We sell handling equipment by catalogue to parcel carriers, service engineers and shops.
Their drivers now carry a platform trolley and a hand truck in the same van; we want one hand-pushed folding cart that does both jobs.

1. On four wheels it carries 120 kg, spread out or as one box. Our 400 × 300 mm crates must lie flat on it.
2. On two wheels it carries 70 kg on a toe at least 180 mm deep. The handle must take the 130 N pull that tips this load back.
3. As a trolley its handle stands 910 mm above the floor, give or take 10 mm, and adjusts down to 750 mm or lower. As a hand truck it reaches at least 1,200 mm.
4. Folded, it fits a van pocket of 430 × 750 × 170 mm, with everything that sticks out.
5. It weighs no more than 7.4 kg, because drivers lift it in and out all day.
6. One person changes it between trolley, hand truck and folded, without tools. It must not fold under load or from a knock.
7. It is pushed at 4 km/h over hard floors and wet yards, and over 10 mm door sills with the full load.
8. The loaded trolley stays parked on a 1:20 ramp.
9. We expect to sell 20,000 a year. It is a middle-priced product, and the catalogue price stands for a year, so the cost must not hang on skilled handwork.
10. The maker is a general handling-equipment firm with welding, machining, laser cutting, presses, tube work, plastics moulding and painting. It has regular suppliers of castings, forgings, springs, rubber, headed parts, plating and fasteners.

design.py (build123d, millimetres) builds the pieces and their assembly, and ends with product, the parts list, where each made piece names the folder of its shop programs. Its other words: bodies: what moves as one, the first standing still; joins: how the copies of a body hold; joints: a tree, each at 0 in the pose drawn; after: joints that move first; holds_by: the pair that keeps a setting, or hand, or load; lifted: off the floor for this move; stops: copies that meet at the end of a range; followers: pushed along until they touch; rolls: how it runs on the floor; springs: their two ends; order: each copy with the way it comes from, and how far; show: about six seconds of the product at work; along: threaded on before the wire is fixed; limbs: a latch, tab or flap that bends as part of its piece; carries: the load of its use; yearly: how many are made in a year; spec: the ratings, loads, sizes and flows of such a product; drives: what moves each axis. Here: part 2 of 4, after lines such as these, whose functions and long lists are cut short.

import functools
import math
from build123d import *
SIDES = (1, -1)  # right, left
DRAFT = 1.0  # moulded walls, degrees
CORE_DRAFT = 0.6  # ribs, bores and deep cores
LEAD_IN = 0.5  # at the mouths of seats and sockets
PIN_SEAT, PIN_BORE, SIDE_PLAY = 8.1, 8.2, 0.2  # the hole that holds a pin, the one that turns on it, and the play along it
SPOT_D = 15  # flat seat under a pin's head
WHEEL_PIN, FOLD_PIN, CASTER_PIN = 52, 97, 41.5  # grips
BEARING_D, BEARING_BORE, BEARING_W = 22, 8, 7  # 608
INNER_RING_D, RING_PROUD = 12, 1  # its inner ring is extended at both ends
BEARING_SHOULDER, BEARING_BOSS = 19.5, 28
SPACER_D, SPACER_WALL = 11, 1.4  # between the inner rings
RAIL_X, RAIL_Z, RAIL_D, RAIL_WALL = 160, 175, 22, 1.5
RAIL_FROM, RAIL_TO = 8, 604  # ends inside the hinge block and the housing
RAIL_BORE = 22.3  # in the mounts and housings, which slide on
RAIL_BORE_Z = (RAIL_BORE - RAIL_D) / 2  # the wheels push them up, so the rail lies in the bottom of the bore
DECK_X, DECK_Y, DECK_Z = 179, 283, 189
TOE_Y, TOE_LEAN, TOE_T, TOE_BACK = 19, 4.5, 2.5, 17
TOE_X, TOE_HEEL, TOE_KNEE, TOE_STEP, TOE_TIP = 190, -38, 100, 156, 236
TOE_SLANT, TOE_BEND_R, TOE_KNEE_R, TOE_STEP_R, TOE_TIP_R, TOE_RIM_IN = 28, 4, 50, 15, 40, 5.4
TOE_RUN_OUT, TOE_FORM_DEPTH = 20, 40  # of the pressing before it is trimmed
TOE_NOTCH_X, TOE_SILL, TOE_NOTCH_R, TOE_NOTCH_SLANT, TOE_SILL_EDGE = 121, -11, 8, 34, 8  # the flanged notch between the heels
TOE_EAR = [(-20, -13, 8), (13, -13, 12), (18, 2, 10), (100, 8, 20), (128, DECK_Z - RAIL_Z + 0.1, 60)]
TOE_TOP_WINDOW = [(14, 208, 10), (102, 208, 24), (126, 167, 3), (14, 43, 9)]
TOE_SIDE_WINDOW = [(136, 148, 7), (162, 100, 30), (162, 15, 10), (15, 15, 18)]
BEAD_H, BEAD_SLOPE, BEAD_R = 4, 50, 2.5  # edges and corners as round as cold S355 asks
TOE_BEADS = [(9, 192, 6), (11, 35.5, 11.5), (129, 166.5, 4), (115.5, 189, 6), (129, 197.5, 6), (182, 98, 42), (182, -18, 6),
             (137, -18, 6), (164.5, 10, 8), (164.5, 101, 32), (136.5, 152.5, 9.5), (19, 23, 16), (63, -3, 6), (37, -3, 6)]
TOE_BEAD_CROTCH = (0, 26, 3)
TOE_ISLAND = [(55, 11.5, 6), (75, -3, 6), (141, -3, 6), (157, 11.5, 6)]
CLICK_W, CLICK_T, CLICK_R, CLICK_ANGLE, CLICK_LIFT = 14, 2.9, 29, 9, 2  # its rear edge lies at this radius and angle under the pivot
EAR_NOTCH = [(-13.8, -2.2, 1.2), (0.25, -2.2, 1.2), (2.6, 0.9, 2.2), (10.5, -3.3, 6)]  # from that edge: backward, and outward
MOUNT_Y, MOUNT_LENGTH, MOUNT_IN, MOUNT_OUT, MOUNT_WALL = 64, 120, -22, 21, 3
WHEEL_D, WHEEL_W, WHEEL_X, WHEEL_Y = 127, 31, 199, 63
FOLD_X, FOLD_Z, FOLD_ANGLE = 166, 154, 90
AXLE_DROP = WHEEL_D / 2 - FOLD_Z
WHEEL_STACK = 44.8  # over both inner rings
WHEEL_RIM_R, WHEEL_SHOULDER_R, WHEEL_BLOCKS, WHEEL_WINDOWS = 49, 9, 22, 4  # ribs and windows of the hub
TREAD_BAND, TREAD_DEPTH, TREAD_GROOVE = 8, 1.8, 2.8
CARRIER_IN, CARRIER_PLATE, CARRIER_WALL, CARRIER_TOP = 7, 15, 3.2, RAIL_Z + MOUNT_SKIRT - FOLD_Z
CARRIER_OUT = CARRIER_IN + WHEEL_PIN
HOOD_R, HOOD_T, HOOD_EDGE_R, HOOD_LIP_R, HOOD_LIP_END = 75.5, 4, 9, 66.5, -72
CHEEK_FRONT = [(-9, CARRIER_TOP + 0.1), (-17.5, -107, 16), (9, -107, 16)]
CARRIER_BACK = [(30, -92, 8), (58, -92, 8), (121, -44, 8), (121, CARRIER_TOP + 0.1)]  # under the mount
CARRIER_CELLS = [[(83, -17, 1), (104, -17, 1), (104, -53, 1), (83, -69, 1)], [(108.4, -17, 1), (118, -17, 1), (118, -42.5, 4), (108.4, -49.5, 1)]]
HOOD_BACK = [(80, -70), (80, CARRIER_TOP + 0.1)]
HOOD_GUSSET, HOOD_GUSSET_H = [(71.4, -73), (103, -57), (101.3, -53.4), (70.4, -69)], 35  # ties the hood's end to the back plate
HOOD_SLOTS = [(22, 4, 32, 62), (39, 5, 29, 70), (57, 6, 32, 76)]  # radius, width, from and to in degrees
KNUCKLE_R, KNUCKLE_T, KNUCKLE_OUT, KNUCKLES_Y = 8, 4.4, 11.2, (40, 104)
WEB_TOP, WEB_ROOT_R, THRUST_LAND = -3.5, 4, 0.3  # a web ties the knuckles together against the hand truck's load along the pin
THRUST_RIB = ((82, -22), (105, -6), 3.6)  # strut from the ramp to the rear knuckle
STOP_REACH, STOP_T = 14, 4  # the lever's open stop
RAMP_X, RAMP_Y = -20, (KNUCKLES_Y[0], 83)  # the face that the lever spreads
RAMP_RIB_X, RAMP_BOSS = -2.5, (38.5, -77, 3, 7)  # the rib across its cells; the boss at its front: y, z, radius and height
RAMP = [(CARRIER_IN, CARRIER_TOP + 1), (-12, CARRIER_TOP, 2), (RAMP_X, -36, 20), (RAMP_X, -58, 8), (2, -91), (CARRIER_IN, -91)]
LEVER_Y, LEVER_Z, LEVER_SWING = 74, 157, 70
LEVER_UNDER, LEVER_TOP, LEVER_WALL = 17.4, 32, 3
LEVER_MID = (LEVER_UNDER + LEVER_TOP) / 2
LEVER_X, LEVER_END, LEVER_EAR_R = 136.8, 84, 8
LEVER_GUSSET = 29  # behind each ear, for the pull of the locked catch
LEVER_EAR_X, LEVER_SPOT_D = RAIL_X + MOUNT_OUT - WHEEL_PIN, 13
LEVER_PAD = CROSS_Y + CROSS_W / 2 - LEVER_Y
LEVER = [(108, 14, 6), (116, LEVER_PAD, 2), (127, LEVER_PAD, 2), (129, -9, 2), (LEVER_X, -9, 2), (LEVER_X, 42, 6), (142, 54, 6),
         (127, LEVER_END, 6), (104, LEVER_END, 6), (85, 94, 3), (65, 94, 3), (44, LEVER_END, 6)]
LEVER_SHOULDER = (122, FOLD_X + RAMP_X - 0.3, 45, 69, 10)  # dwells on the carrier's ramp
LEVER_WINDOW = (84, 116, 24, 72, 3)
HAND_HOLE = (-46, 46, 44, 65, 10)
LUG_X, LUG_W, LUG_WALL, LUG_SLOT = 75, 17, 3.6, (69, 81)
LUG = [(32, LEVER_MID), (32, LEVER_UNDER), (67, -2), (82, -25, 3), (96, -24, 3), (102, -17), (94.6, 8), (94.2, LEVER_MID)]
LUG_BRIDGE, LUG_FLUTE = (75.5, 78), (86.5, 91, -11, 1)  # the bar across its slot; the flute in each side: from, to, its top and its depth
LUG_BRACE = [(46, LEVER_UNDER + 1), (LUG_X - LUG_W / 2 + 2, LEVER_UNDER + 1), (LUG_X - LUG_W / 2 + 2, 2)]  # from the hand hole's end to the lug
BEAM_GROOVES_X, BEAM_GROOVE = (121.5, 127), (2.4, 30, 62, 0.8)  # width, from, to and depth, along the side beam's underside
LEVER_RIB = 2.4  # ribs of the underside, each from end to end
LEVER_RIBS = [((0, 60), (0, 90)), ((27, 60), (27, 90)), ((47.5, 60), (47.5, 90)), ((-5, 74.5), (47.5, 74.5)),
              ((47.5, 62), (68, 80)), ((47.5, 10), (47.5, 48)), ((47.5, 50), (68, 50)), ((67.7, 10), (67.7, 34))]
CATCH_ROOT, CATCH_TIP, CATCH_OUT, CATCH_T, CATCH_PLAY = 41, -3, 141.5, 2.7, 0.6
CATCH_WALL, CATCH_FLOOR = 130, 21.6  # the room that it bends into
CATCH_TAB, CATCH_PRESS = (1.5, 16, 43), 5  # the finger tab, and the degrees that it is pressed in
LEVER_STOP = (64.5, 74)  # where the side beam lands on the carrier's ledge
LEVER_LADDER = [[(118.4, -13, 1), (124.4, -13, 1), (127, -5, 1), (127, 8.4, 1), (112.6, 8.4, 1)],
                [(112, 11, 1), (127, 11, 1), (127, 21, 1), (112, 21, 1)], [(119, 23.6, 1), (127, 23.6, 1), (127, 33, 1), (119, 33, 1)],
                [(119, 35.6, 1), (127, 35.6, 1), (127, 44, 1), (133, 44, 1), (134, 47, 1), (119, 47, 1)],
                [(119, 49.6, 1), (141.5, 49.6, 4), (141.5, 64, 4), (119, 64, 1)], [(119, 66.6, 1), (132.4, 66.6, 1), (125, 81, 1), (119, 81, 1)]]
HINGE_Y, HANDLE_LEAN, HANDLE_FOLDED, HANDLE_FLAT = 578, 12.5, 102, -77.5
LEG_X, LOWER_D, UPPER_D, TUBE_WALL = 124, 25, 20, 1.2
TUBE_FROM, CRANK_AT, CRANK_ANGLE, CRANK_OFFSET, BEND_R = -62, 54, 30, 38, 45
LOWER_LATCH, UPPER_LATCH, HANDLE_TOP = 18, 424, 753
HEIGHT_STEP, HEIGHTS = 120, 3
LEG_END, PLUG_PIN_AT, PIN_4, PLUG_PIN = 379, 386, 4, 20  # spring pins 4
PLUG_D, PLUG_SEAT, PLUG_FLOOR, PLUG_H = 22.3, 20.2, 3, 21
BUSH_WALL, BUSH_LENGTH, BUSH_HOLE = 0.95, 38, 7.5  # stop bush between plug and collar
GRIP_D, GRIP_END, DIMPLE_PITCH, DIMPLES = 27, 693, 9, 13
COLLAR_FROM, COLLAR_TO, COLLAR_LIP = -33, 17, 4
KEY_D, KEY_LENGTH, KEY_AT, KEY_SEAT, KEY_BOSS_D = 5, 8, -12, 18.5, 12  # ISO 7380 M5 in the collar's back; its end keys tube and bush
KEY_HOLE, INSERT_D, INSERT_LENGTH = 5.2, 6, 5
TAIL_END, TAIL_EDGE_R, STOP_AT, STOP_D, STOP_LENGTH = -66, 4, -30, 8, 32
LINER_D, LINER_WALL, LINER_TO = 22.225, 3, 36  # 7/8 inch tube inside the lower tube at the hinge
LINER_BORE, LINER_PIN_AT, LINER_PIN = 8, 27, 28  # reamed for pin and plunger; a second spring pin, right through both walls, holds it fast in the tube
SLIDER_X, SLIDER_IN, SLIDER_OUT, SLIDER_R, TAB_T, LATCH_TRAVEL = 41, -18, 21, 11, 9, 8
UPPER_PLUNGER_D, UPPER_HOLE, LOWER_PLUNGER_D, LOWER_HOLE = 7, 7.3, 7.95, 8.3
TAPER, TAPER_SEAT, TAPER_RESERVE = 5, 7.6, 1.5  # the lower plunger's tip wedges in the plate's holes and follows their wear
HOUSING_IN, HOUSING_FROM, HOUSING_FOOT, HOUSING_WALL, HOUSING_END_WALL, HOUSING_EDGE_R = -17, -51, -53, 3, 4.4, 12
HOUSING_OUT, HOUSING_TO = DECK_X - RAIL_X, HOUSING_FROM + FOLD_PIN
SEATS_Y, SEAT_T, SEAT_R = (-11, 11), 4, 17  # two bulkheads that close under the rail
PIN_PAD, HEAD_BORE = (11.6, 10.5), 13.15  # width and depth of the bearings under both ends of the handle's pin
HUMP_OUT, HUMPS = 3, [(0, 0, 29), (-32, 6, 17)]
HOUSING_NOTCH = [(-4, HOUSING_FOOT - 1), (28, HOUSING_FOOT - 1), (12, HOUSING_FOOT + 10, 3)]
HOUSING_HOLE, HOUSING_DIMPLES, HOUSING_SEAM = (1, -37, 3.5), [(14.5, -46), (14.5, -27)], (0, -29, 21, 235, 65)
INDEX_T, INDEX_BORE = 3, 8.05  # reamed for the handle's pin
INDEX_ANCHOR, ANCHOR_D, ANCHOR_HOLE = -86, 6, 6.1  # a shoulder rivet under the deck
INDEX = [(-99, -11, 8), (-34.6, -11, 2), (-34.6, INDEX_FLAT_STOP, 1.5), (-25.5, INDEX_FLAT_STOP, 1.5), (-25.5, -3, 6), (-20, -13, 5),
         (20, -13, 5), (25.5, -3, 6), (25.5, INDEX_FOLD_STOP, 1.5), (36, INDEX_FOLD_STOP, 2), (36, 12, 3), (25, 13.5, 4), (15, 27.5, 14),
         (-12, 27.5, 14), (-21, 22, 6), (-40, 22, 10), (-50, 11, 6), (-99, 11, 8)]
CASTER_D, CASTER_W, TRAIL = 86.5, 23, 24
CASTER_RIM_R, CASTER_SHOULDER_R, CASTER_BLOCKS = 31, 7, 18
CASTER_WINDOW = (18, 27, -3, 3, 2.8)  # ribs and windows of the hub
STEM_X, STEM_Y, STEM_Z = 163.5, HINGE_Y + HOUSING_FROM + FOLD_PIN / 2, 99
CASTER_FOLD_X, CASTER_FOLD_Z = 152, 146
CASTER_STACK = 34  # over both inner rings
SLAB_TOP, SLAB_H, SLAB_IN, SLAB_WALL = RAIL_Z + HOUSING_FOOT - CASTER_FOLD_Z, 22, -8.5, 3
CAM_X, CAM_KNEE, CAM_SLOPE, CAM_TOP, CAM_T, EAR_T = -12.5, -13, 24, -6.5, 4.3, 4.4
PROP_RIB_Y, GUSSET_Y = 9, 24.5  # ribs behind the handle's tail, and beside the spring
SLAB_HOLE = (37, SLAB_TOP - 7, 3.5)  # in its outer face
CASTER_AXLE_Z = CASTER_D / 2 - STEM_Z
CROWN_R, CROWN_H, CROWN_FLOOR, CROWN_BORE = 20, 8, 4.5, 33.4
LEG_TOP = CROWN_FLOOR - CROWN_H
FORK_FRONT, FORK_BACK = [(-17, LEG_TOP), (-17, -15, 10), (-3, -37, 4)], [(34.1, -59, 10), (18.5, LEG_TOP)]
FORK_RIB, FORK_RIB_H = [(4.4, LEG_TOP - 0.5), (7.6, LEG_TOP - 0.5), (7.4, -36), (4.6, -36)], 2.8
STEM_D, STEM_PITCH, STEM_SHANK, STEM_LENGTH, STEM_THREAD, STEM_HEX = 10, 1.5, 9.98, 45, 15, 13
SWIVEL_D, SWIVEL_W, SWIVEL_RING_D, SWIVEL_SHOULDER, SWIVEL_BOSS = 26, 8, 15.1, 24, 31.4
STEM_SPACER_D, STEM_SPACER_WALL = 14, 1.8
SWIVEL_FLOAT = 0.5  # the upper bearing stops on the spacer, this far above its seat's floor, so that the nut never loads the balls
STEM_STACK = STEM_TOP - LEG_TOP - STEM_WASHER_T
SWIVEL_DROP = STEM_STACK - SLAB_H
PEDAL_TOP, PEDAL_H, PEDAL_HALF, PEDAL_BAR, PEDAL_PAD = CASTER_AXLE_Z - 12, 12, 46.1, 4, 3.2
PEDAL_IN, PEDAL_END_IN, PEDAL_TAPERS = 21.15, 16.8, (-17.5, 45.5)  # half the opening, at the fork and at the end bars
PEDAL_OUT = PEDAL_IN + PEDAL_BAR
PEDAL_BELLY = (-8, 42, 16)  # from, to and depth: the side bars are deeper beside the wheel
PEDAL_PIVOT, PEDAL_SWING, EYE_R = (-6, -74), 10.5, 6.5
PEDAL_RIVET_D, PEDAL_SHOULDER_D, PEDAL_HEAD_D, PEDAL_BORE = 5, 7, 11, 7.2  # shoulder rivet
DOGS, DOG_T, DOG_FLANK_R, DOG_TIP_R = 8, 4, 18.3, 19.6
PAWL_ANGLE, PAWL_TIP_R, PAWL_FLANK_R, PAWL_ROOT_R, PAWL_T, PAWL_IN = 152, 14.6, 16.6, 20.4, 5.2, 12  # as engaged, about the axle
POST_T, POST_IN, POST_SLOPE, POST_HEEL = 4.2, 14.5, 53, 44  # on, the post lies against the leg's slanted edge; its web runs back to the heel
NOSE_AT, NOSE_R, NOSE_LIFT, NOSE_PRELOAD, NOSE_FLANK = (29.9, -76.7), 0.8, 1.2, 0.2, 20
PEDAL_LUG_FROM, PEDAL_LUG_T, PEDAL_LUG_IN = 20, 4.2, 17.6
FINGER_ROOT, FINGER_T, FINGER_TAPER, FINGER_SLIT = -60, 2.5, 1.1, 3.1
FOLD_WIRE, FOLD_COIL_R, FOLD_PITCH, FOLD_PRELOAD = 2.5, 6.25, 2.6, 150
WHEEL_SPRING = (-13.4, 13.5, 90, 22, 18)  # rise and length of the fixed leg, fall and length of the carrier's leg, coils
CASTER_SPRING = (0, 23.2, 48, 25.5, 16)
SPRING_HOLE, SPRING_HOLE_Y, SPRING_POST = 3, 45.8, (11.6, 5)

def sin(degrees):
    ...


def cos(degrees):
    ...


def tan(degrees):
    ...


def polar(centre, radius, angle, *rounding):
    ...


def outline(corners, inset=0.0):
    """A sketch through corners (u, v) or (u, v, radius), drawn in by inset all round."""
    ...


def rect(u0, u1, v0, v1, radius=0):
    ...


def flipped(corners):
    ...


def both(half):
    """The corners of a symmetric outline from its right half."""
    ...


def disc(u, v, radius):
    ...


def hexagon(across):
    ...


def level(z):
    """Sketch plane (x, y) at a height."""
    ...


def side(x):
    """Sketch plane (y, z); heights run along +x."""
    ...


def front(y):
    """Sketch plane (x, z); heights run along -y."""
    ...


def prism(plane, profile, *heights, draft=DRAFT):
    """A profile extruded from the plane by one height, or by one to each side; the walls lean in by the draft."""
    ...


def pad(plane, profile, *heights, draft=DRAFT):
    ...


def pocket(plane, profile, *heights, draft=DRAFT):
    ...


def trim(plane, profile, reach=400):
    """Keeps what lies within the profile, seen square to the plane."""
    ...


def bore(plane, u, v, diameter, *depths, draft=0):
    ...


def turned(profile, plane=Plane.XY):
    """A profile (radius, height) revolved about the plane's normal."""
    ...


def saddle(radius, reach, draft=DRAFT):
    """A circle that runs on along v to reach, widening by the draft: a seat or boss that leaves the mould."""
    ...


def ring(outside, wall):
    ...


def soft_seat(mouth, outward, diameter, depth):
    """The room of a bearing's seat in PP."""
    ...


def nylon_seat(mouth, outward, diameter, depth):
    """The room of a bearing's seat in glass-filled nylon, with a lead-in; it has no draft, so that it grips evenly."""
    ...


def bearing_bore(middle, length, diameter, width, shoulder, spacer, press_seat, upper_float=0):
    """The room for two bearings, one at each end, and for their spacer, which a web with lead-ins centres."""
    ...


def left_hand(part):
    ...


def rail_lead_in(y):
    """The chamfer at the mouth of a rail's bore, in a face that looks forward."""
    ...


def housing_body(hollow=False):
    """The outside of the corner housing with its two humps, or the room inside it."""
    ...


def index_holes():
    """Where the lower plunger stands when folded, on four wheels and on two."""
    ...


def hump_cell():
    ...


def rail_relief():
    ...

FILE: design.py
def make_housing_r():
    """Corner housing on the rail's end: the handle's hinge above, the caster's fold pin below."""
    fold_x, fold_z = CASTER_FOLD_X - RAIL_X, CASTER_FOLD_Z - RAIL_Z
    sill = fold_z - CAM_X - (HOUSING_IN - fold_x - CAM_KNEE) * tan(CAM_SLOPE)  # the folded carrier rests under it
    leg, seats = fold_z + FOLD_COIL_R, [STEM_Y - HINGE_Y + s * spring_height(CASTER_SPRING) / 2 for s in SIDES]
    with BuildPart() as room:
        add(housing_body(True))
        pocket(level(0), rect(HOUSING_IN, HOUSING_OUT, SEATS_Y[0] - SEAT_T / 2, SEATS_Y[1] + SEAT_T / 2), HUMPS[0][2], draft=-CORE_DRAFT)
        for y in SEATS_Y:  # the rail lies in these, and they carry the caster's load
            pocket(level(0), rect(HOUSING_IN, HOUSING_OUT, y - SEAT_T / 2, y + SEAT_T / 2), -SEAT_R, draft=CORE_DRAFT)
        for x0, x1 in ((HOUSING_IN, -RAIL_BORE / 2 - 0.1), (RAIL_BORE / 2 + 0.1, HOUSING_OUT)):  # both ends of the pin keep it from rolling
            pocket(level(0), rect(x0, x1, -PIN_PAD[0] / 2, PIN_PAD[0] / 2), -PIN_PAD[1], draft=CORE_DRAFT)
        for y in seats:  # grooved posts for the spring's leg
            pocket(level(leg), rect(SPRING_POST[0], HOUSING_OUT, y - SPRING_POST[1] / 2, y + SPRING_POST[1] / 2), HUMPS[0][2] - leg, draft=-CORE_DRAFT)
    with BuildPart() as housing:
        add(housing_body())
        add(room.part, mode=Mode.SUBTRACT)
        for y in seats:
            pocket(side(SPRING_POST[0] - 1), Pos(y, leg) * saddle(FOLD_WIRE / 2, -1, 15), HOUSING_OUT - HOUSING_WALL - SPRING_POST[0] + 0.7, draft=0)
        pocket(level(HOUSING_FOOT), rect(HOUSING_IN - 2, HOUSING_IN + 6, HOUSING_FROM + HOUSING_END_WALL, HOUSING_TO - HOUSING_END_WALL),
               sill - HOUSING_FOOT, draft=CORE_DRAFT)
        pocket(front(HOUSING_FROM - 1), [(fold_x, HOUSING_FOOT), (HOUSING_IN - 1, HOUSING_FOOT + 3), (HOUSING_IN - 1, HOUSING_FOOT)], -FOLD_PIN - 2, draft=0)
        pocket(side(HOUSING_OUT + 1), HOUSING_NOTCH, -HOUSING_WALL - 3, draft=0)
        bore(side(HOUSING_OUT), *HOUSING_HOLE, -HOUSING_WALL - 1)
        for x, z in HOUSING_DIMPLES:
            bore(front(HOUSING_FROM), x, z, HOUSING_HOLE[2], -2)
        with BuildSketch() as seam:
            with BuildLine():
                arc = CenterArc(HOUSING_SEAM[:2], *HOUSING_SEAM[2:])
            SlotArc(arc, 1.2)
        pocket(front(HOUSING_FROM), seam.sketch_local.face(), -0.8, draft=0)
        pad(front(HOUSING_FROM + 1), disc(fold_x, fold_z, SPOT_D / 2), 1, draft=0)
        pad(front(HOUSING_TO - 1), disc(fold_x, fold_z, SPOT_D / 2), -1, draft=0)
        bore(front(HOUSING_FROM - 1), 0, RAIL_BORE_Z, RAIL_BORE, HOUSING_FROM - RAIL_TO + HINGE_Y - 2)
        add([rail_lead_in(HOUSING_FROM), hump_cell(), rail_relief()], mode=Mode.SUBTRACT)
        bore(front(HOUSING_FROM - 1), fold_x, fold_z, PIN_SEAT, -FOLD_PIN - 2)
        bore(side(0), 0, 0, PIN_SEAT, HOUSING_IN)
        bore(side(0), 0, 0, HEAD_BORE, HOUSING_OUT)
        for y, z in index_holes():
            bore(side(HOUSING_IN), y, z, TAPER_SEAT + 1, HOUSING_WALL + 1.5)
    return housing.part


def make_housing_l():
    return left_hand(make_housing_r())


def make_index_plate():
    with BuildPart() as plate:
        extrude(outline(INDEX), INDEX_T, dir=(0, 0, 1))
        Hole(INDEX_BORE / 2)
        with Locations((INDEX_ANCHOR, 0)):
            Hole(ANCHOR_HOLE / 2)
        with Locations(*index_holes()):
            Hole(TAPER_SEAT / 2)
    return plate.part


# ---------------------------------------------------------------- toe plate

def toe_slant(v):
    """Half the toe plate's width on its slanted sides."""
    return TOE_X - (v - TOE_KNEE) * tan(TOE_SLANT)


@functools.cache
def toe_form(inset):
    """What lies behind the pressing's outer face (inset 0) or its inner face (inset TOE_T)."""
    face, foot, tip = TOE_BACK + TOE_T - inset, TOE_HEEL - TOE_RUN_OUT, TOE_TIP + TOE_RUN_OUT
    notch = [(TOE_NOTCH_X, TOE_SILL, TOE_NOTCH_R), (TOE_NOTCH_X + (TOE_SILL - foot) * tan(TOE_NOTCH_SLANT), foot)]
    with BuildPart() as form:
        pad(level(face), outline(both([*notch, (TOE_X, foot), (TOE_X, TOE_KNEE, TOE_KNEE_R), (toe_slant(tip), tip)]), inset), inset - TOE_FORM_DEPTH, draft=0)
        fillet([e for e in form.edges().group_by(Axis.Z)[-1] if foot + 5 < e.center().Y < tip - 5], TOE_BEND_R + TOE_T - inset)
        for bead in [TOE_BEADS + [TOE_BEAD_CROTCH] + flipped(TOE_BEADS), TOE_ISLAND, flipped(TOE_ISLAND)]:
            pad(level(face), outline(bead, inset * tan(BEAD_SLOPE / 2)), BEAD_H, draft=90 - BEAD_SLOPE)
        fillet(form.edges().group_by(Axis.Z)[-1], BEAD_R + TOE_T - inset)
        ground = form.faces().filter_by(Plane.XY).filter_by_position(Axis.Z, face - 0.1, face + 0.1)[0]
        fillet([edge for wire in ground.inner_wires() for edge in wire.edges()], BEAD_R + inset)
    return form.part


def ear_notch():
    """Corners (v, w) of the notch that the click leaf lies in when the plate is open, and of the hump that it must climb."""
    corners = [(*tuple(Vector(a, -CLICK_R - b).rotate(Axis.Z, CLICK_ANGLE - 90 - TOE_LEAN))[:2], radius) for a, b, radius in EAR_NOTCH]
    return [(TOE_HEEL, corners[0][1] + 0.5, 2), *corners]


def toe_windows():
    return [corners for window in (TOE_TOP_WINDOW, TOE_SIDE_WINDOW) for corners in (window, flipped(window))]


def make_toe_plate():
    # beyond the step the side flanges have run out
    rim = [(TOE_X + 5, TOE_HEEL), (TOE_X + 5, TOE_STEP - 18), (toe_slant(TOE_STEP + 5) - TOE_RIM_IN, TOE_STEP + 5, TOE_STEP_R),
           (toe_slant(TOE_TIP) - TOE_RIM_IN, TOE_TIP, TOE_TIP_R)]
    with BuildPart() as plate:
        add(toe_form(0))
        add(toe_form(TOE_T), mode=Mode.SUBTRACT)
        trim(level(0), both(rim))
        trim(side(0), ear_notch() + TOE_EAR + [(TOE_TIP + 5, TOE_EAR[-1][1]), (TOE_TIP + 5, 30), (TOE_HEEL - 5, 30), (TOE_HEEL - 5, 12), (TOE_HEEL, 12)])
        pocket(front(TOE_HEEL - 1), rect(-RAIL_X, RAIL_X, -TOE_FORM_DEPTH, TOE_SILL_EDGE), TOE_HEEL, draft=0)
        for window in toe_windows():
            pocket(level(0), window, 30, draft=0)
        bore(side(-TOE_X), 0, 0, PIN_BORE, 2 * TOE_X)
    return plate.part


# ---------------------------------------------------------------- main wheels

def carrier_slot():
    """The room for the wheel between the cheeks, open downward."""
    axle = Plane((0, 0, AXLE_DROP), x_dir=(0, 1, 0), z_dir=(1, 0, 0))
    middle, half, foot = WHEEL_X - FOLD_X, WHEEL_STACK / 2 + 0.32, AXLE_DROP - 20
    with BuildPart() as ceiling:
        add(turned([(0, 0), (HOOD_R - HOOD_T, 0), (HOOD_R - HOOD_T, middle + half, HOOD_EDGE_R - HOOD_T), (0, middle + half)], axle))
        pad(side(0), rect(-HOOD_R, HOOD_R + 10, foot, AXLE_DROP + 10), middle + half, draft=0)
    with BuildPart() as slot:
        pad(level(foot), [(middle - half, -25), (middle + half, -25), (middle + half, HOOD_R + 5), (CARRIER_PLATE - 1, HOOD_R + 5),
                          (CARRIER_PLATE - 1, RAMP_Y[0]), (middle - half, RAMP_Y[0])], -foot, draft=CORE_DRAFT)
        add(ceiling.part, mode=Mode.INTERSECT)
        tip, flare = CHEEK_FRONT[1][1], half + 2 * LEAD_IN  # lead-in between the cheeks' tips
        pad(front(-25), Pos(middle, 0) * outline(both([(flare, foot), (flare, tip), (half - LEAD_IN, tip + 4)])), -25 - RAMP_Y[0], draft=0)
    return slot.part


def ramp_cells():
    """Four cores that hollow the ramp from below."""
    y0, y1 = RAMP_Y
    with BuildPart() as cells:
        for a, b in ((y0 + KNUCKLE_T - 0.8, (y0 + y1 - 2.4) / 2), ((y0 + y1 + 2.4) / 2, y1 - CARRIER_WALL + 0.4)):
            for x0, x1 in ((RAMP_X + 2.6, RAMP_RIB_X - 0.7), (RAMP_RIB_X + 0.7, CARRIER_PLATE - CARRIER_WALL + 0.4)):
                pad(level(AXLE_DROP - 20), rect(x0, x1, a - 0.4, b + 0.4, 1.5), 20 - AXLE_DROP, draft=CORE_DRAFT)
        trim(front(0), [(CARRIER_PLATE, CARRIER_TOP - CARRIER_WALL), (-9.5, CARRIER_TOP - CARRIER_WALL), (RAMP_X, -46),
                        (RAMP_X, AXLE_DROP - 20), (CARRIER_PLATE, AXLE_DROP - 20)])
    return cells.part


def spring_hole():
    """The hole in the ramp's top that the fold spring's leg is hooked in."""
    x = (SPRING_HOLE - FOLD_WIRE) / 2 - FOLD_COIL_R
    return prism(level(CARRIER_TOP + 1), disc(x, SPRING_HOLE_Y, SPRING_HOLE / 2), -CARRIER_WALL - 2, draft=0)


def lever_stop():
    """Corners (y, z) of the bent ledge on which the lever's side beam lands."""
    def point(along, under=0):
        y, z, _ = Vector(along, LEVER_UNDER - under).rotate(Axis.Z, -LEVER_SWING)
        return y + LEVER_Y - WHEEL_Y, z + LEVER_Z - FOLD_Z

    (first, last), (_, top) = LEVER_STOP, point(LEVER_STOP[0])
    return [(RAMP_Y[0] + 0.6, top), (*point(first, -0.1), 1.5), point(last, -0.1), point(last, STOP_T), point(first + STOP_T * tan(LEVER_SWING / 2), STOP_T),
            (RAMP_Y[0] + 0.6, top - STOP_T)]


def make_carrier_r():
    """Hooded fork of a main wheel, with the ramp on which the lever spreads it."""
    axle = Plane((0, 0, AXLE_DROP), x_dir=(0, 1, 0), z_dir=(1, 0, 0))
    parting, middle = side(CARRIER_IN), WHEEL_X - FOLD_X
    with BuildPart() as hood:
        pad(parting, CHEEK_FRONT + HOOD_BACK, WHEEL_PIN, draft=CORE_DRAFT)
        add(turned([(0, CARRIER_IN), (HOOD_R, CARRIER_IN), (HOOD_R - 0.7, CARRIER_OUT, HOOD_EDGE_R), (0, CARRIER_OUT)], axle), mode=Mode.INTERSECT)
    with BuildPart() as lips:  # stiffen the front edges of the cheeks and of the hood
        add(hood.part)
        trim(side(0), [(-25, 0), (-4.3, 0), (-10.8, HOOD_LIP_END), (-25, HOOD_LIP_END)])
        gap = WHEEL_W / 2 + 2.5
        pocket(level(HOOD_LIP_END), rect(middle - gap, middle + gap, -30, 0), AXLE_DROP + HOOD_LIP_R - HOOD_LIP_END, draft=CORE_DRAFT)
    with BuildPart() as ramp:
        pad(parting, [(RAMP_Y[0], CARRIER_TOP), (RAMP_Y[1], CARRIER_TOP), (RAMP_Y[1], -72), (57, -91), (RAMP_Y[0], -91)],
            RAMP_X - CARRIER_IN - 1, draft=CORE_DRAFT)
        trim(front(0), RAMP)
    with BuildPart() as knuckles:
        for y in KNUCKLES_Y:
            pad(parting, rect(y, y + KNUCKLE_T, -38, KNUCKLE_R + 0.4), -CARRIER_IN - KNUCKLE_R - 1, draft=CORE_DRAFT)
        (y0, z0), (y1, z1), t = THRUST_RIB
        strut = [(y0, z0 + t), (y0, z0), (y1, z1 - t), (y1, z1)]
        pad(parting, strut, -CARRIER_IN - KNUCKLE_R - 1, draft=CORE_DRAFT)
        trim(front(0), [(CARRIER_IN, KNUCKLE_R + 0.1), (-KNUCKLE_R, KNUCKLE_R - 0.1, KNUCKLE_R - 0.5), (-KNUCKLE_R, -14, 6), (CARRIER_IN, -35)])
    with BuildPart() as roots:  # they stand the knuckles on the cheek's top, inside the mount's skirt
        for y in KNUCKLES_Y:
            pad(parting, rect(y, y + KNUCKLE_T, CARRIER_TOP - 1, KNUCKLE_R + 0.4), KNUCKLE_OUT - CARRIER_IN, draft=CORE_DRAFT)
        first, last = KNUCKLES_Y
        land = last + KNUCKLE_T + THRUST_LAND  # the web's end bears on the mount's rear bulkhead, close to its outer wall
        pad(parting, [(first - 5, CARRIER_TOP - 1), (land + 5, CARRIER_TOP - 1), (land + 5, CARRIER_TOP), (land, CARRIER_TOP, WEB_ROOT_R), (land, 0), (last - 5, 0),
                      (last - 9, WEB_TOP, 4), (first - 0.1, WEB_TOP), (first - 0.1, CARRIER_TOP, WEB_ROOT_R), (first - 5, CARRIER_TOP)],
            KNUCKLE_OUT - CARRIER_IN, draft=CORE_DRAFT)
        trim(front(0), [(CARRIER_IN, CARRIER_TOP - 2), (KNUCKLE_OUT + 1, CARRIER_TOP - 2), (KNUCKLE_OUT + 1, 0), (CARRIER_IN, KNUCKLE_R + 0.1)])
        for rib in (rect(CHEEK_FRONT[0][0] + 1, first + 1, CARRIER_TOP - CARRIER_WALL, CARRIER_TOP), [*strut[:2], (y0 + 16, CARRIER_TOP - 1), (y0 + 7, CARRIER_TOP - 1)]):
            pad(side(CARRIER_PLATE - 1), rib, CARRIER_IN - CARRIER_PLATE + 1, draft=0)
    with BuildPart() as gusset:
        pad(side(CARRIER_PLATE - 1), HOOD_GUSSET, HOOD_GUSSET_H + 1, draft=CORE_DRAFT)
        trim(level(0), [(0, 0), (CARRIER_PLATE + HOOD_GUSSET_H, 0), (CARRIER_PLATE + HOOD_GUSSET_H, HOOD_GUSSET[0][0]), (CARRIER_PLATE - 1, HOOD_GUSSET[2][0])])
    with BuildPart() as carrier:
        pad(parting, CHEEK_FRONT + CARRIER_BACK, CARRIER_PLATE - CARRIER_IN, draft=CORE_DRAFT)
        for cell in (rect(-HOOD_R, RAMP_Y[0], AXLE_DROP - 20, 0), *CARRIER_CELLS):
            pocket(parting, cell, CARRIER_PLATE - CARRIER_IN - CARRIER_WALL)
        add([hood.part, gusset.part, ramp.part, knuckles.part, roots.part])
        pad(side(CARRIER_IN + 1), disc(*RAMP_BOSS[:3]), -RAMP_BOSS[3] - 1)
        pad(side(RAMP_X + 5), lever_stop(), -STOP_REACH - 5, draft=CORE_DRAFT)
        add([carrier_slot(), ramp_cells(), spring_hole()], mode=Mode.SUBTRACT)
        add(lips.part)
        for radius, width, start, end in HOOD_SLOTS:
            with BuildSketch(axle.offset(CARRIER_OUT)) as slot:
                with BuildLine():
                    arc = CenterArc((0, 0), radius, start, end - start)
                SlotArc(arc, width)
            pocket(axle.offset(CARRIER_OUT), slot.sketch_local.face(), -CARRIER_WALL - 2)
        pocket(axle.offset(CARRIER_OUT), ring(22, 2), -0.6, draft=0)
        bore(axle, 0, 0, PIN_SEAT, CARRIER_OUT)
        bore(front(0), 0, 0, PIN_BORE, -MOUNT_LENGTH)
    return carrier.part


def make_carrier_l():
    return left_hand(make_carrier_r())


def hub_rim(rim_r, width):
    """Section of a hub's rim: a flange that shows, and a ring inside the tyre that keys it."""
    flange, key = width / 2 - 1.5, width / 2 - 7
    half = [(rim_r - 3.4, 0), (rim_r - 3.1, flange), (rim_r - 0.2, flange), (rim_r, 1.6), (rim_r + 3.5, 1.6), (rim_r + 3.7, key),
            (rim_r + 6.6, key), (rim_r + 6.8, 0)]
    return half + [(r, -z) for r, z in reversed(half) if z]


def hub_body(rim_r, width, stack, ribs):
    """Rim, web, boss and ribs of a wheel's hub."""
    end, rib_h, inner, outer = stack / 2 - RING_PROUD, width / 2 - 4, BEARING_BOSS / 2, rim_r - 3
    with BuildPart() as hub:
        add(turned(hub_rim(rim_r, width)))
        pad(level(0), disc(0, 0, outer), 1.6, -1.6, draft=0)
        pad(level(0), disc(0, 0, inner), end, -end, draft=CORE_DRAFT)
        with PolarLocations(0, ribs, start_angle=180 / ribs):
            pad(level(0), rect(inner - 1, outer + 1, -1.3, 1.3), rib_h, -rib_h, draft=CORE_DRAFT)
    return hub.part

def hub_bore(stack, press_seat):
    """Seats for a 608 bearing in each end."""
    return bearing_bore((0, 0, 0), stack - 2 * RING_PROUD, BEARING_D, BEARING_W, BEARING_SHOULDER, SPACER_D, press_seat)


def tyre(diameter, width, rim_r, shoulder, blocks):
    """A plain band on the crown, and blocks between grooves on both shoulders."""
    radius, half = diameter / 2, width / 2
    groove = [(radius + 1, TREAD_BAND / 2), (radius - TREAD_DEPTH, TREAD_BAND / 2), (radius - TREAD_DEPTH - 0.3, half - TREAD_DEPTH, shoulder - 3),
              (radius - shoulder + 0.5, half - TREAD_DEPTH), (radius - shoulder, half + 1), (radius + 1, half + 1)]
    grooves = [prism(front(-TREAD_GROOVE / 2), [(r, s * z, *fillet_r) for r, z, *fillet_r in groove], -TREAD_GROOVE, draft=0) for s in SIDES]
    with BuildPart() as band:
        add(turned([(rim_r - 0.2, 1.5 - half), (rim_r + 2, -half, 2), (radius, -half, shoulder),
                    (radius, half, shoulder), (rim_r + 2, half, 2), (rim_r - 0.2, half - 1.5)]))
        add(turned(hub_rim(rim_r, width)), mode=Mode.SUBTRACT)
        with PolarLocations(0, blocks):
            add(grooves, mode=Mode.SUBTRACT)
    return band.part


def make_wheel_hub():
    inner, outer, rib_h = BEARING_BOSS / 2, WHEEL_RIM_R - 3, WHEEL_W / 2 - 4
    wide = round(0.28 * (outer - inner), 1)
    window = rect(inner + 1, outer - 1.2, -wide, wide, wide - 0.2)
    with BuildPart() as hub:
        add(hub_body(WHEEL_RIM_R, WHEEL_W, WHEEL_STACK, WHEEL_WINDOWS))
        with PolarLocations(0, WHEEL_WINDOWS):
            pad(level(0), outline(window, -2), rib_h - 1, 1 - rib_h, draft=CORE_DRAFT)
            pocket(level(0), window, rib_h, -rib_h, draft=-CORE_DRAFT)
        add(hub_bore(WHEEL_STACK, soft_seat), mode=Mode.SUBTRACT)
    return hub.part


def make_wheel_tyre():
    return tyre(WHEEL_D, WHEEL_W, WHEEL_RIM_R, WHEEL_SHOULDER_R, WHEEL_BLOCKS)


def lug_cores(x):
    """The two cores that hollow a lug from above: one inside the plate, one that forks its toe."""
    back, half = LUG[-1][0], LUG_W / 2 - LUG_WALL
    with BuildPart() as cores:
        for y0, y1 in ((LUG[0][0] + LEVER_WALL, back - LEVER_WALL), (back + 0.6, back + 15)):
            pad(level(LEVER_TOP + 1), rect(x - half, x + half, y0, y1), -70, draft=CORE_DRAFT)
        web = [(0, 50), (0, LEVER_UNDER), *(corner[:2] for corner in LUG[1:5]), (back + 20, LUG[4][1] + 2), (back + 20, 50)]
        trim(side(0), outline(web, LUG_WALL))
    return cores.part


def lever_cells():
    """The hollows between the rims and ribs of the lever's underside."""
    field = outline([(-9, LEVER[0][1]), *LEVER, (-9, LEVER_END)], LEVER_WALL)
    field -= [outline(rect(*LEVER_WINDOW), -LEVER_WALL), outline(rect(*HAND_HOLE), -LEVER_WALL),
              outline(rect(LUG_X - LUG_W / 2, LUG_X + LUG_W / 2, LUG[0][0], 100)),
              outline(rect(109.4, 150, -20, 30)), outline(rect(LEVER_WINDOW[1], 150, 20, 100))]
    for start, end in LEVER_RIBS:
        across = (Vector(end) - Vector(start)).normalized().rotate(Axis.Z, 90) * LEVER_RIB / 2
        field -= outline([tuple(point)[:2] for point in (Vector(start) - across, Vector(end) - across, Vector(end) + across, Vector(start) + across)])
    return [cell for cell in field.faces() if cell.area > 20 and cell.center().X > 0]


def ear_core():
    """Hollows an ear and its gusset from above."""
    last = LEVER_GUSSET - 7
    with BuildPart() as core:
        pad(level(LEVER_TOP), rect(LEVER_EAR_X + 2.1, LEVER_X - 2.4, -5.5, last, 1), -LEVER_TOP, draft=CORE_DRAFT)
        trim(side(0), [(-6, LEVER_TOP), (-6, 7), (5, 7, 3), (8, 1.5, 1), (last + 1, LEVER_UNDER), (last + 1, LEVER_TOP)])
    return core.part


def catch_room():
    """The room beside and under a catch."""
    return prism(level(CATCH_FLOOR), [(CATCH_WALL, LEVER_PAD - 1), (CATCH_OUT + 4, LEVER_PAD - 1), (CATCH_OUT + 4, CATCH_ROOT), (CATCH_WALL, CATCH_ROOT, 1.5)],
                 LEVER_TOP + 1 - CATCH_FLOOR, draft=-DRAFT)


def lever_catch():
    """The strut with its finger tab."""
    (y0, y1, top), inner = CATCH_TAB, LEVER_X - CATCH_T
    plan = [(CATCH_OUT, CATCH_TIP), (LEVER_X, CATCH_ROOT), (LEVER_X - 0.3, CATCH_ROOT + 1.5), (inner - 2, CATCH_ROOT + 1.5), (inner - 2, CATCH_ROOT + 0.3),
            (inner, CATCH_ROOT + 0.3, 1.5), (CATCH_OUT - CATCH_T, CATCH_TIP)]
    with BuildPart() as catch:
        pad(level(LEVER_MID), plan, top - LEVER_MID, draft=CORE_DRAFT)
        trim(side(0), [(CATCH_TIP - 1, LEVER_UNDER), (CATCH_ROOT + 3, LEVER_UNDER), (CATCH_ROOT + 3, LEVER_TOP), (y1 + 2, LEVER_TOP, 2), (y1, top, 5),
                       (y0, top, 5), (y0 - 2, LEVER_TOP, 2), (CATCH_TIP - 1, LEVER_TOP)])
    return catch.part


def make_lever():
    """Spreader: swung down, its shoulders push both carriers open and prop them, and its catches lock in the mounts until both tabs are pressed."""
    parting, up, down = level(LEVER_MID), LEVER_TOP - LEVER_MID, LEVER_UNDER - LEVER_MID
    depth = LEVER_TOP - LEVER_UNDER - LEVER_WALL
    with BuildPart() as shoulder:
        pad(parting, rect(*LEVER_SHOULDER), up, down)
        fillet(shoulder.edges().group_by(Axis.Z)[0], 6)
    with BuildPart() as ear:
        pad(parting, rect(LEVER_EAR_X, LEVER_X - 0.3, -12, LEVER_GUSSET + 1), -40, draft=CORE_DRAFT)
        r = LEVER_EAR_R
        trim(side(0), [(-r - 0.3, LEVER_UNDER + 1), (-r, -r, r - 0.1), (3.5, -r, r), (LEVER_GUSSET, LEVER_UNDER + 1)])
    with BuildPart() as lug:
        pad(parting, rect(LUG_X - LUG_W / 2, LUG_X + LUG_W / 2, 20, 110), -70, draft=CORE_DRAFT)
        trim(side(0), LUG)
        y0, y1, top, deep = LUG_FLUTE
        for s in SIDES:
            x = LUG_X + s * (LUG_W / 2 - (LEVER_MID - top) * tan(CORE_DRAFT))
            pocket(level(top), rect(x - deep, x + deep, y0, y1), -15, draft=-DRAFT)
    with BuildPart() as brace:
        start, end = (Vector(point) for point in LEVER_RIBS[4])
        pad(Plane((*tuple((start + end) / 2)[:2], LEVER_UNDER + 1), x_dir=end - start), rect(-LEVER_X, LEVER_X, -LEVER_RIB / 2, LEVER_RIB / 2), -LEVER_UNDER, draft=CORE_DRAFT)
        trim(front(0), LUG_BRACE)
    with BuildPart() as right:
        pad(parting, [(-5, LEVER[0][1]), *LEVER, (-5, LEVER_END)], up, down)
        add([prism(level(LEVER_UNDER), cell, depth) for cell in lever_cells()], mode=Mode.SUBTRACT)
        add([shoulder.part, ear.part, lug.part, brace.part])
        pocket(side(100), [(LEVER_PAD - 1, LEVER_MID), (LEVER_PAD + 7, LEVER_TOP + 1), (LEVER_PAD - 1, LEVER_TOP + 1)], 40, draft=0)
        for opening in (LEVER_WINDOW, HAND_HOLE):
            pocket(parting, rect(*opening), 8, -8, draft=-DRAFT)
        add(lug_cores(LUG_X), mode=Mode.SUBTRACT)
        for y0, y1 in zip(LUG_SLOT, LUG_BRIDGE):
            pocket(level(-26), rect(LUG_X - 4, LUG_X + 4, *sorted((y0, y1))), 30, draft=CORE_DRAFT)
        width, y0, y1, deep = BEAM_GROOVE
        for x in BEAM_GROOVES_X:
            pocket(level(LEVER_UNDER), rect(x - width / 2, x + width / 2, y0, y1, 1), deep)
        add([prism(level(LEVER_TOP), cell, -depth) for cell in LEVER_LADDER], mode=Mode.SUBTRACT)
        add(ear_core(), mode=Mode.SUBTRACT)
        pad(side(LEVER_X - 2), disc(0, 0, LEVER_SPOT_D / 2), RAIL_X + MOUNT_IN - SIDE_PLAY - LEVER_X + 2, draft=0)
        add(catch_room(), mode=Mode.SUBTRACT)
        add(lever_catch())
        bore(side(LEVER_EAR_X - 1), 0, 0, PIN_BORE, 12)
        split(bisect_by=Plane.YZ)
        mirror(about=Plane.YZ)
    return right.part


def spring_angle(spring):
    """The angle that a fold spring is wound through, as it sits with the wheel down."""
    up, _, down, _, coils = spring
    return 360 * coils + 180 - up - down


def spring_height(spring):
    return spring_angle(spring) / 360 * FOLD_PITCH


def spring_path(spring):
    """The wire's centre line about the y axis, from the fixed leg to the carrier's."""
    (up, upper, down, lower, _), height = spring, spring_height(spring)
    plane = Plane((0, height / 2, 0), x_dir=(-sin(up), 0, cos(up)), z_dir=(0, -1, 0))
    coil = plane * Edge.make_helix(FOLD_PITCH, height, FOLD_COIL_R)
    return [Edge.make_line(coil @ 0 + Vector(cos(up), 0, sin(up)) * upper, coil @ 0), coil,
            Edge.make_line(coil @ 1, coil @ 1 + Vector(cos(down), 0, -sin(down)) * lower)]


def fold_spring(legs):
    first, coil, last = spring_path(legs)
    with BuildPart() as spring:
        # close-wound coils
        pad(front((coil @ 0).Y + FOLD_WIRE / 2), ring(2 * FOLD_COIL_R + FOLD_WIRE, FOLD_WIRE), 2 * (coil @ 0).Y + FOLD_WIRE, draft=0)
        for leg in (first, last):
            pad(Plane(leg @ 0, z_dir=leg % 0), disc(0, 0, FOLD_WIRE / 2 - 0.01), leg.length, draft=0)
    return spring.part


def make_wheel_spring_r():
    return fold_spring(WHEEL_SPRING)


def make_wheel_spring_l():
    return left_hand(make_wheel_spring_r())


def make_caster_spring():
    return fold_spring(CASTER_SPRING)


# ---------------------------------------------------------------- casters

def make_caster_carrier():
    """Holds the stem's two bearings; the flat of the handle's tail props it open by its ribbed inner face."""
    stem, foot, grow = STEM_X - CASTER_FOLD_X, SLAB_TOP - SLAB_H, SLAB_H * tan(CORE_DRAFT)
    outer, half, base, top = DECK_X - CASTER_FOLD_X + grow, FOLD_PIN / 2 + grow, level(foot), level(SLAB_TOP)
    ear, face = half - HOUSING_END_WALL - 0.3, CAM_X - (CAM_KNEE - foot) * tan(CORE_DRAFT)
    with BuildPart() as wall:
        pad(base, rect(face, CAM_X + CAM_T, -ear, ear), CAM_TOP - foot, draft=CORE_DRAFT)
        trim(front(0), [(CAM_X + (foot - CAM_KNEE) * tan(CAM_SLOPE), foot), (CAM_X - CAM_KNEE * tan(CAM_SLOPE), 0), (0, 0), (0, foot)])
    with BuildPart() as ears:
        for s in SIDES:
            pad(base, rect(face, outer, *sorted((s * ear, s * (ear - EAR_T - 2 * grow)))), KNUCKLE_R - foot + 1, draft=CORE_DRAFT)
        trim(front(0), [(CAM_X + 2, SLAB_TOP), (-KNUCKLE_R + 0.6, KNUCKLE_R, 7.5), (5.5, KNUCKLE_R, 7.5), (20, SLAB_TOP)])
    with BuildPart() as gussets:  # they also keep the spring in place
        for s in SIDES:
            pad(top, rect(CAM_X + 1, outer, s * GUSSET_Y - 1.5, s * GUSSET_Y + 1.5), -SLAB_TOP, draft=CORE_DRAFT)
        trim(front(0), [(CAM_X + 3, SLAB_TOP), (CAM_X + 3, -9), (-6, -PIN_BORE / 2 - 0.5), (3, -PIN_BORE / 2 - 0.5), (14, SLAB_TOP)])
    with BuildPart() as props:
        for s in SIDES:
            pad(top, rect(CAM_X + 1, stem, s * PROP_RIB_Y - 1.5, s * PROP_RIB_Y + 1.5), -SLAB_TOP, draft=CORE_DRAFT)
        trim(front(0), [(CAM_X + 3, SLAB_TOP), (CAM_X + 3, CAM_KNEE + 2), (CAM_X + CAM_T + 1, CAM_KNEE + 2), (-0.5, SLAB_TOP)])
    with BuildPart() as room:
        inside, rib = face + SLAB_WALL + 0.8, 1.3
        pad(base, rect(inside, stem, rib - PROP_RIB_Y, PROP_RIB_Y - rib, 1), SLAB_H - SLAB_WALL, draft=CORE_DRAFT)
        for y0, y1 in ((PROP_RIB_Y + rib, GUSSET_Y - rib), (GUSSET_Y + rib, half - SLAB_WALL - 1.5)):
            for s in SIDES:
                pad(base, rect(inside, outer - SLAB_WALL, s * y0, s * y1, 1), SLAB_H - SLAB_WALL, draft=CORE_DRAFT)
        bore(base, stem, 0, SWIVEL_BOSS, SLAB_H, draft=-CORE_DRAFT)
    with BuildPart() as carrier:
        pad(base, [(outer, -half, 5), (outer, half, 5), (SLAB_IN, half, 3), (face, ear), (face, -ear), (SLAB_IN, -half, 3)], SLAB_H, draft=CORE_DRAFT)
        add([wall.part, ears.part, gussets.part, props.part])
        add(room.part, mode=Mode.SUBTRACT)
        pad(base, disc(stem, 0, SWIVEL_BOSS / 2), -SWIVEL_DROP, draft=CORE_DRAFT)
        add(bearing_bore((stem, 0, SLAB_TOP - STEM_STACK / 2), STEM_STACK, SWIVEL_D, SWIVEL_W, SWIVEL_SHOULDER, STEM_SPACER_D,
                         nylon_seat, SWIVEL_FLOAT), mode=Mode.SUBTRACT)
        bore(front(half), 0, 0, PIN_BORE, 2 * half)
        bore(side(outer), *SLAB_HOLE, -SLAB_WALL - 1)
    return carrier.part


HEEL_Z = NOSE_AT[1] + NOSE_R
FINGER_X = FORK_BACK[0][0] - FINGER_T


def fork_slot():
    """The room for the caster's wheel between the legs, open downward with a lead-in at their heels."""
    def wall(z):
        return CASTER_STACK / 2 + SIDE_PLAY / 2 - (z - CASTER_AXLE_Z) * tan(CORE_DRAFT), z

    foot, flare = HEEL_Z - 15, wall(HEEL_Z)[0] + 2 * LEAD_IN
    with BuildPart() as slot:
        pad(side(-CROWN_R - 5), both([wall(foot), wall(-CROWN_H)]), CROWN_R + TRAIL + 20, draft=0)
        pad(side(TRAIL - INNER_RING_D / 2 - 1), both([(flare, foot), (flare, HEEL_Z), (wall(HEEL_Z + 2)[0] - 0.1, HEEL_Z + 2)]), INNER_RING_D - 1.5, draft=0)
    return slot.part


def rocked(corner, angle):
    """A corner (x, z) of the pedal, turned about its pivot; the brake goes on by -PEDAL_SWING."""
    pivot = Vector(PEDAL_PIVOT)
    return *tuple(pivot + (Vector(corner[:2]) - pivot).rotate(Axis.Z, angle))[:2], *corner[2:]


def on_pawl(radius, across, *rounding):
    """A corner (x, z) of the engaged pawl, which points at the axle; its load passes through the pivot."""
    return *tuple(Vector(TRAIL, CASTER_AXLE_Z) + Vector(radius, across).rotate(Axis.Z, PAWL_ANGLE))[:2], *rounding


def down_post(start, z):
    """From a corner, down the slope of the engaged post to a height."""
    return polar(start, (z - start[1]) / sin(POST_SLOPE), POST_SLOPE)


def detent_finger():
    """Corners of a leg's heel and finger; the pedal's nose lies against the finger's upper flank when the brake is off, and its lower flank when on."""
    pivot, off, on = Vector(PEDAL_PIVOT), Vector(NOSE_AT), Vector(rocked(NOSE_AT, -PEDAL_SWING))
    out = (Vector(rocked(NOSE_AT, -PEDAL_SWING / 2)) - pivot).normalized()
    upper, lower = (nose + out.rotate(Axis.Z, way * NOSE_FLANK) * (NOSE_R - NOSE_PRELOAD) for nose, way in ((off, -1), (on, 1)))
    apex = pivot + out * ((off - pivot).length + NOSE_R - NOSE_LIFT)
    top = apex + (upper - apex) * ((FINGER_X - apex.X) / (upper.X - apex.X))
    tip, heel = lower + (lower - apex).normalized() * 0.8, FINGER_X - FINGER_SLIT
    return [(heel, HEEL_Z, 1), (heel, FINGER_ROOT, FINGER_SLIT / 2 - 0.1), (FINGER_X, FINGER_ROOT, FINGER_SLIT / 2 - 0.1), (top.X, top.Y),
            (apex.X, apex.Y, 0.6), (tip.X, tip.Y), (FINGER_X + FINGER_T - FINGER_TAPER, tip.Y, 2)]


def make_fork():
    half, stop, under = CASTER_PIN / 2, on_pawl(PAWL_ROOT_R, PAWL_T / 2), PEDAL_PIVOT[1] - EYE_R
    foot = [(*down_post(stop, FORK_FRONT[-1][1]), 2.5), (*down_post(stop, under), EYE_R), (4, under, 12), (12, HEEL_Z, 12)]
    with BuildPart() as fork:
        pad(front(0), outline(FORK_FRONT + foot + detent_finger() + FORK_BACK, -PEDAL_LUG_IN * tan(CORE_DRAFT)), half, -half, draft=CORE_DRAFT)
        pad(level(0), disc(0, 0, CROWN_R), -CROWN_H, draft=0)
        for s in SIDES:
            pad(front(s * (half - 1)), FORK_RIB, -s * (FORK_RIB_H + 1))
        add(fork_slot(), mode=Mode.SUBTRACT)
        bore(level(LEG_TOP), 0, 0, CROWN_BORE, -LEG_TOP, draft=-DRAFT)
        pocket(level(0), hexagon(STEM_HEX + 0.1), -CROWN_H, draft=0)
        bore(front(CASTER_PIN), TRAIL, CASTER_AXLE_Z, PIN_SEAT, 2 * CASTER_PIN)
        bore(front(CASTER_PIN), *PEDAL_PIVOT, PEDAL_RIVET_D + 0.1, 2 * CASTER_PIN)
    return fork.part


def pedal_post():
    """Corners (x, z) of a pawl, of its post, and of the web behind the post, with the brake off."""
    def off(*corners):
        return [rocked(corner, PEDAL_SWING) for corner in corners]

    t, (_, top) = PAWL_T / 2, on_pawl(PAWL_ROOT_R, -PAWL_T / 2 - 1.5)
    root = on_pawl(PAWL_ROOT_R, t)
    face = polar(root, POST_T, POST_SLOPE + 90)
    head = off((*down_post(face, top + 1.5), 2.5), down_post(root, top))
    pawl = off(on_pawl(PAWL_FLANK_R, -t), on_pawl(PAWL_TIP_R, 0, 0.4), on_pawl(PAWL_FLANK_R, t), (*root, 1.2),
               *(polar(corner, -POST_T, POST_SLOPE) for corner in (root, face)))
    rear, fore = (polar(corner, (PEDAL_TOP - corner[1]) / sin(POST_SLOPE + PEDAL_SWING), POST_SLOPE + PEDAL_SWING) for corner in off(root, face))
    return head + pawl, [*head, rear, fore], [*head, (TRAIL - 13, PEDAL_TOP + 5.8, 12), (POST_HEEL, PEDAL_TOP), fore]


def pedal_plan(grown=0):
    """A sketch (x, y) of the opening round wheel and fork, grown all round."""
    half = [(TRAIL + PEDAL_HALF, PEDAL_END_IN, 2), (PEDAL_TAPERS[1], PEDAL_IN, 20), (PEDAL_TAPERS[0], PEDAL_IN, 4), (TRAIL - PEDAL_HALF, PEDAL_END_IN + 1, 2)]
    return outline(half + [(x, -y, radius) for x, y, radius in reversed(half)], -grown)


def over_lug():
    """The room over the two lugs, which lets them leave the mould."""
    return prism(level(NOSE_AT[1]), rect(PEDAL_LUG_FROM - 0.5, NOSE_AT[0] + 1.5, -PEDAL_IN - 0.15, PEDAL_IN + 0.15), PEDAL_H + 5, draft=-CORE_DRAFT)


def make_pedal():
    """Rocker round the caster's wheel: trodden down at the back, it snaps on and its pawls lock the hub; trodden down at the front, it lets go."""
    reach, parting, (pawl, post, web) = PEDAL_HALF + PEDAL_BAR, level(PEDAL_TOP), pedal_post()
    (first, last, depth), under, rise = PEDAL_BELLY, PEDAL_TOP - PEDAL_H, 35
    lean, nose = rise * tan(CORE_DRAFT), NOSE_AT[0] + NOSE_R / tan(22.5)
    with BuildPart() as cheek:
        pad(front(-1), web, -PEDAL_OUT - 2, draft=0)
        trim(side(0), [(PEDAL_IN, PEDAL_TOP), (PEDAL_OUT, PEDAL_TOP), (PEDAL_OUT - lean, PEDAL_TOP + rise), (PEDAL_IN - lean, PEDAL_TOP + rise)])
        pad(front(POST_IN), post, POST_IN - PEDAL_IN - 1, draft=0)
        pad(front(PAWL_IN), pawl, PAWL_IN - CASTER_STACK / 2 + SIDE_PLAY, draft=0)
    with BuildPart() as lug:
        pad(level(NOSE_AT[1]), rect(PEDAL_LUG_FROM, nose + 1, PEDAL_LUG_IN, PEDAL_IN + 1), NOSE_R, NOSE_R - PEDAL_LUG_T)
        trim(front(0), [(0, HEEL_Z), (nose, HEEL_Z, NOSE_R), (nose - PEDAL_LUG_T, HEEL_Z - PEDAL_LUG_T), (0, HEEL_Z - PEDAL_LUG_T)])
    with BuildPart() as pedal:
        pad(parting, pedal_plan(PEDAL_BAR), -depth, draft=CORE_DRAFT)
        trim(front(0), [(TRAIL - reach - 1, 0), (TRAIL - reach - 1, under), (first - 14, under, 20), (first, PEDAL_TOP - depth, 20),
                        (last, PEDAL_TOP - depth, 40), (last + 28, under, 40), (TRAIL + reach + 1, under), (TRAIL + reach + 1, 0)])
        for top in (PEDAL_TOP, under + 4):  # two lips on each end bar
            pad(level(top), rect(TRAIL - reach - PEDAL_PAD, TRAIL + reach + PEDAL_PAD, -PEDAL_END_IN - 1, PEDAL_END_IN + 1, 3), -3)
        pocket(parting, pedal_plan(), -depth, draft=-CORE_DRAFT)
        add(cheek.part)
        add(over_lug(), mode=Mode.SUBTRACT)
        add(lug.part)
        for s in SIDES:
            for x in (reach - 1.3, reach + 1.7):  # tread
                pad(parting, rect(TRAIL + s * x - 0.7, TRAIL + s * x + 0.7, 2 - PEDAL_END_IN, PEDAL_END_IN - 2), 1, draft=10)
        bore(front(0), *PEDAL_PIVOT, PEDAL_BORE, -PEDAL_OUT)
        split(bisect_by=Plane.XZ, keep=Keep.BOTTOM)
        mirror(about=Plane.XZ)
    return pedal.part


def dog():
    """A pointed tooth along +x whose flanks lie flat against the pawl, so that load doesn't push the pawl out."""
    root, neck = BEARING_BOSS / 2 - 1, PAWL_FLANK_R - 0.3
    flank = (DOG_T + PAWL_T) / 2 * DOG_FLANK_R / neck - PAWL_T / 2
    half = [(root, DOG_T / 2), (neck, DOG_T / 2), (DOG_FLANK_R, flank)]
    return [*half, (DOG_TIP_R, 0, 0.5), *((r, -t) for r, t in reversed(half))]


def make_caster_hub():
    end = CASTER_STACK / 2 - RING_PROUD
    with BuildPart() as hub:
        add(hub_body(CASTER_RIM_R, CASTER_W, CASTER_STACK, DOGS))
        with PolarLocations(0, DOGS, start_angle=180 / DOGS):
            pad(level(0), dog(), end, -end, draft=CORE_DRAFT)
        with PolarLocations(0, DOGS // 2):
            pocket(level(0), rect(*CASTER_WINDOW), 2, -2, draft=-CORE_DRAFT)
        add(hub_bore(CASTER_STACK, nylon_seat), mode=Mode.SUBTRACT)
    return hub.part


def make_caster_tyre():
    return tyre(CASTER_D, CASTER_W, CASTER_RIM_R, CASTER_SHOULDER_R, CASTER_BLOCKS)


# ---------------------------------------------------------------- handle

CRANK_TOP = CRANK_AT + CRANK_OFFSET / tan(CRANK_ANGLE)
TUBE_TO = UPPER_LATCH + COLLAR_TO - COLLAR_LIP
HEIGHT_HOLES = [UPPER_LATCH + k * HEIGHT_STEP for k in range(HEIGHTS)]
SLIDE_IN = UPPER_LATCH + COLLAR_TO - GRIP_END  # the grip meets the collars
SLIDE_OUT = TUBE_TO - BUSH_LENGTH - (LEG_END - PLUG_FLOOR + PLUG_H)  # the plugs meet the bushes
LINER_PIN_HOLES = [(0, STOP_AT, STOP_D), (0, LINER_PIN_AT, PIN_4)]
LOWER_CROSS_HOLES = [*LINER_PIN_HOLES, (0, 0, LOWER_HOLE), (0, LOWER_LATCH, LOWER_HOLE), (CRANK_OFFSET, UPPER_LATCH, UPPER_HOLE)]
BAR_SLOT = LATCH_TRAVEL + TAPER_RESERVE
BAR_SLOT_X = SLIDER_X - LATCH_TRAVEL + BAR_SLOT / 2
BUSH_LATCH = COLLAR_LIP - COLLAR_TO  # the plunger's height, from the bush's top


def make_lower_tube():
    with BuildPart() as tube:
        with BuildLine(Plane.YZ):
            FilletPolyline((0, TUBE_FROM), (0, CRANK_AT), (CRANK_OFFSET, CRANK_TOP), (CRANK_OFFSET, TUBE_TO), radius=BEND_R)
        sweep(level(TUBE_FROM) * ring(LOWER_D, TUBE_WALL))
        for y, z, diameter in LOWER_CROSS_HOLES:
            bore(side(-LOWER_D), y, z, diameter, 2 * LOWER_D)
        bore(front(CRANK_OFFSET), 0, UPPER_LATCH + KEY_AT, KEY_HOLE, -LOWER_D)
    return tube.part


def make_liner():
    """Thick tube inside a lower tube that takes the loads of the pivot, the plunger and the stop pin."""
    with BuildPart() as liner:
        pad(level(TUBE_FROM), ring(LINER_D, LINER_WALL), LINER_TO - TUBE_FROM, draft=0)
        for y, z, diameter in (*LINER_PIN_HOLES, (0, 0, LINER_BORE), (0, LOWER_LATCH, LINER_BORE)):
            bore(side(-LOWER_D), y, z, diameter, 2 * LOWER_D)
    return liner.part


def bow(diameter, wall, end):
    """The handle's U from its top down to end, drawn from the middle of its top."""
    with BuildPart() as tube:
        with BuildLine(Plane.XZ):
            FilletPolyline((-LEG_X, end - HANDLE_TOP), (-LEG_X, 0), (LEG_X, 0), (LEG_X, end - HANDLE_TOP), radius=BEND_R)
        sweep(Pos(-LEG_X, 0, end - HANDLE_TOP) * (ring(diameter, wall) if wall else disc(0, 0, diameter / 2)))
    return tube.part


def make_upper_tube():
    with BuildPart() as tube:
        add(bow(UPPER_D, TUBE_WALL, LEG_END))
        for z in HEIGHT_HOLES:
            bore(side(-LEG_X), 0, z - HANDLE_TOP, UPPER_HOLE, 2 * LEG_X)
        bore(side(-2 * LEG_X), 0, PLUG_PIN_AT - HANDLE_TOP, PIN_4, 4 * LEG_X)
    return tube.part


def dimples():
    """Rows of shallow hollows along the straight of the grip."""
    radius, depth, out = 4.5, 0.7, []
    for row, angle in enumerate((-40, 0, 40, 140, 180, 220)):
        count = DIMPLES - row % 3 % 2
        reach = GRIP_D / 2 + radius - depth
        for k in range(count):
            out.append(Pos((k - (count - 1) / 2) * DIMPLE_PITCH, reach * cos(angle), reach * sin(angle)) * Rot(Y=90) * Solid.make_sphere(radius))
    return out


def make_grip():
    with BuildPart() as grip:
        add(bow(GRIP_D, (GRIP_D - UPPER_D) / 2, GRIP_END))
        add(dimples(), mode=Mode.SUBTRACT)
    return grip.part
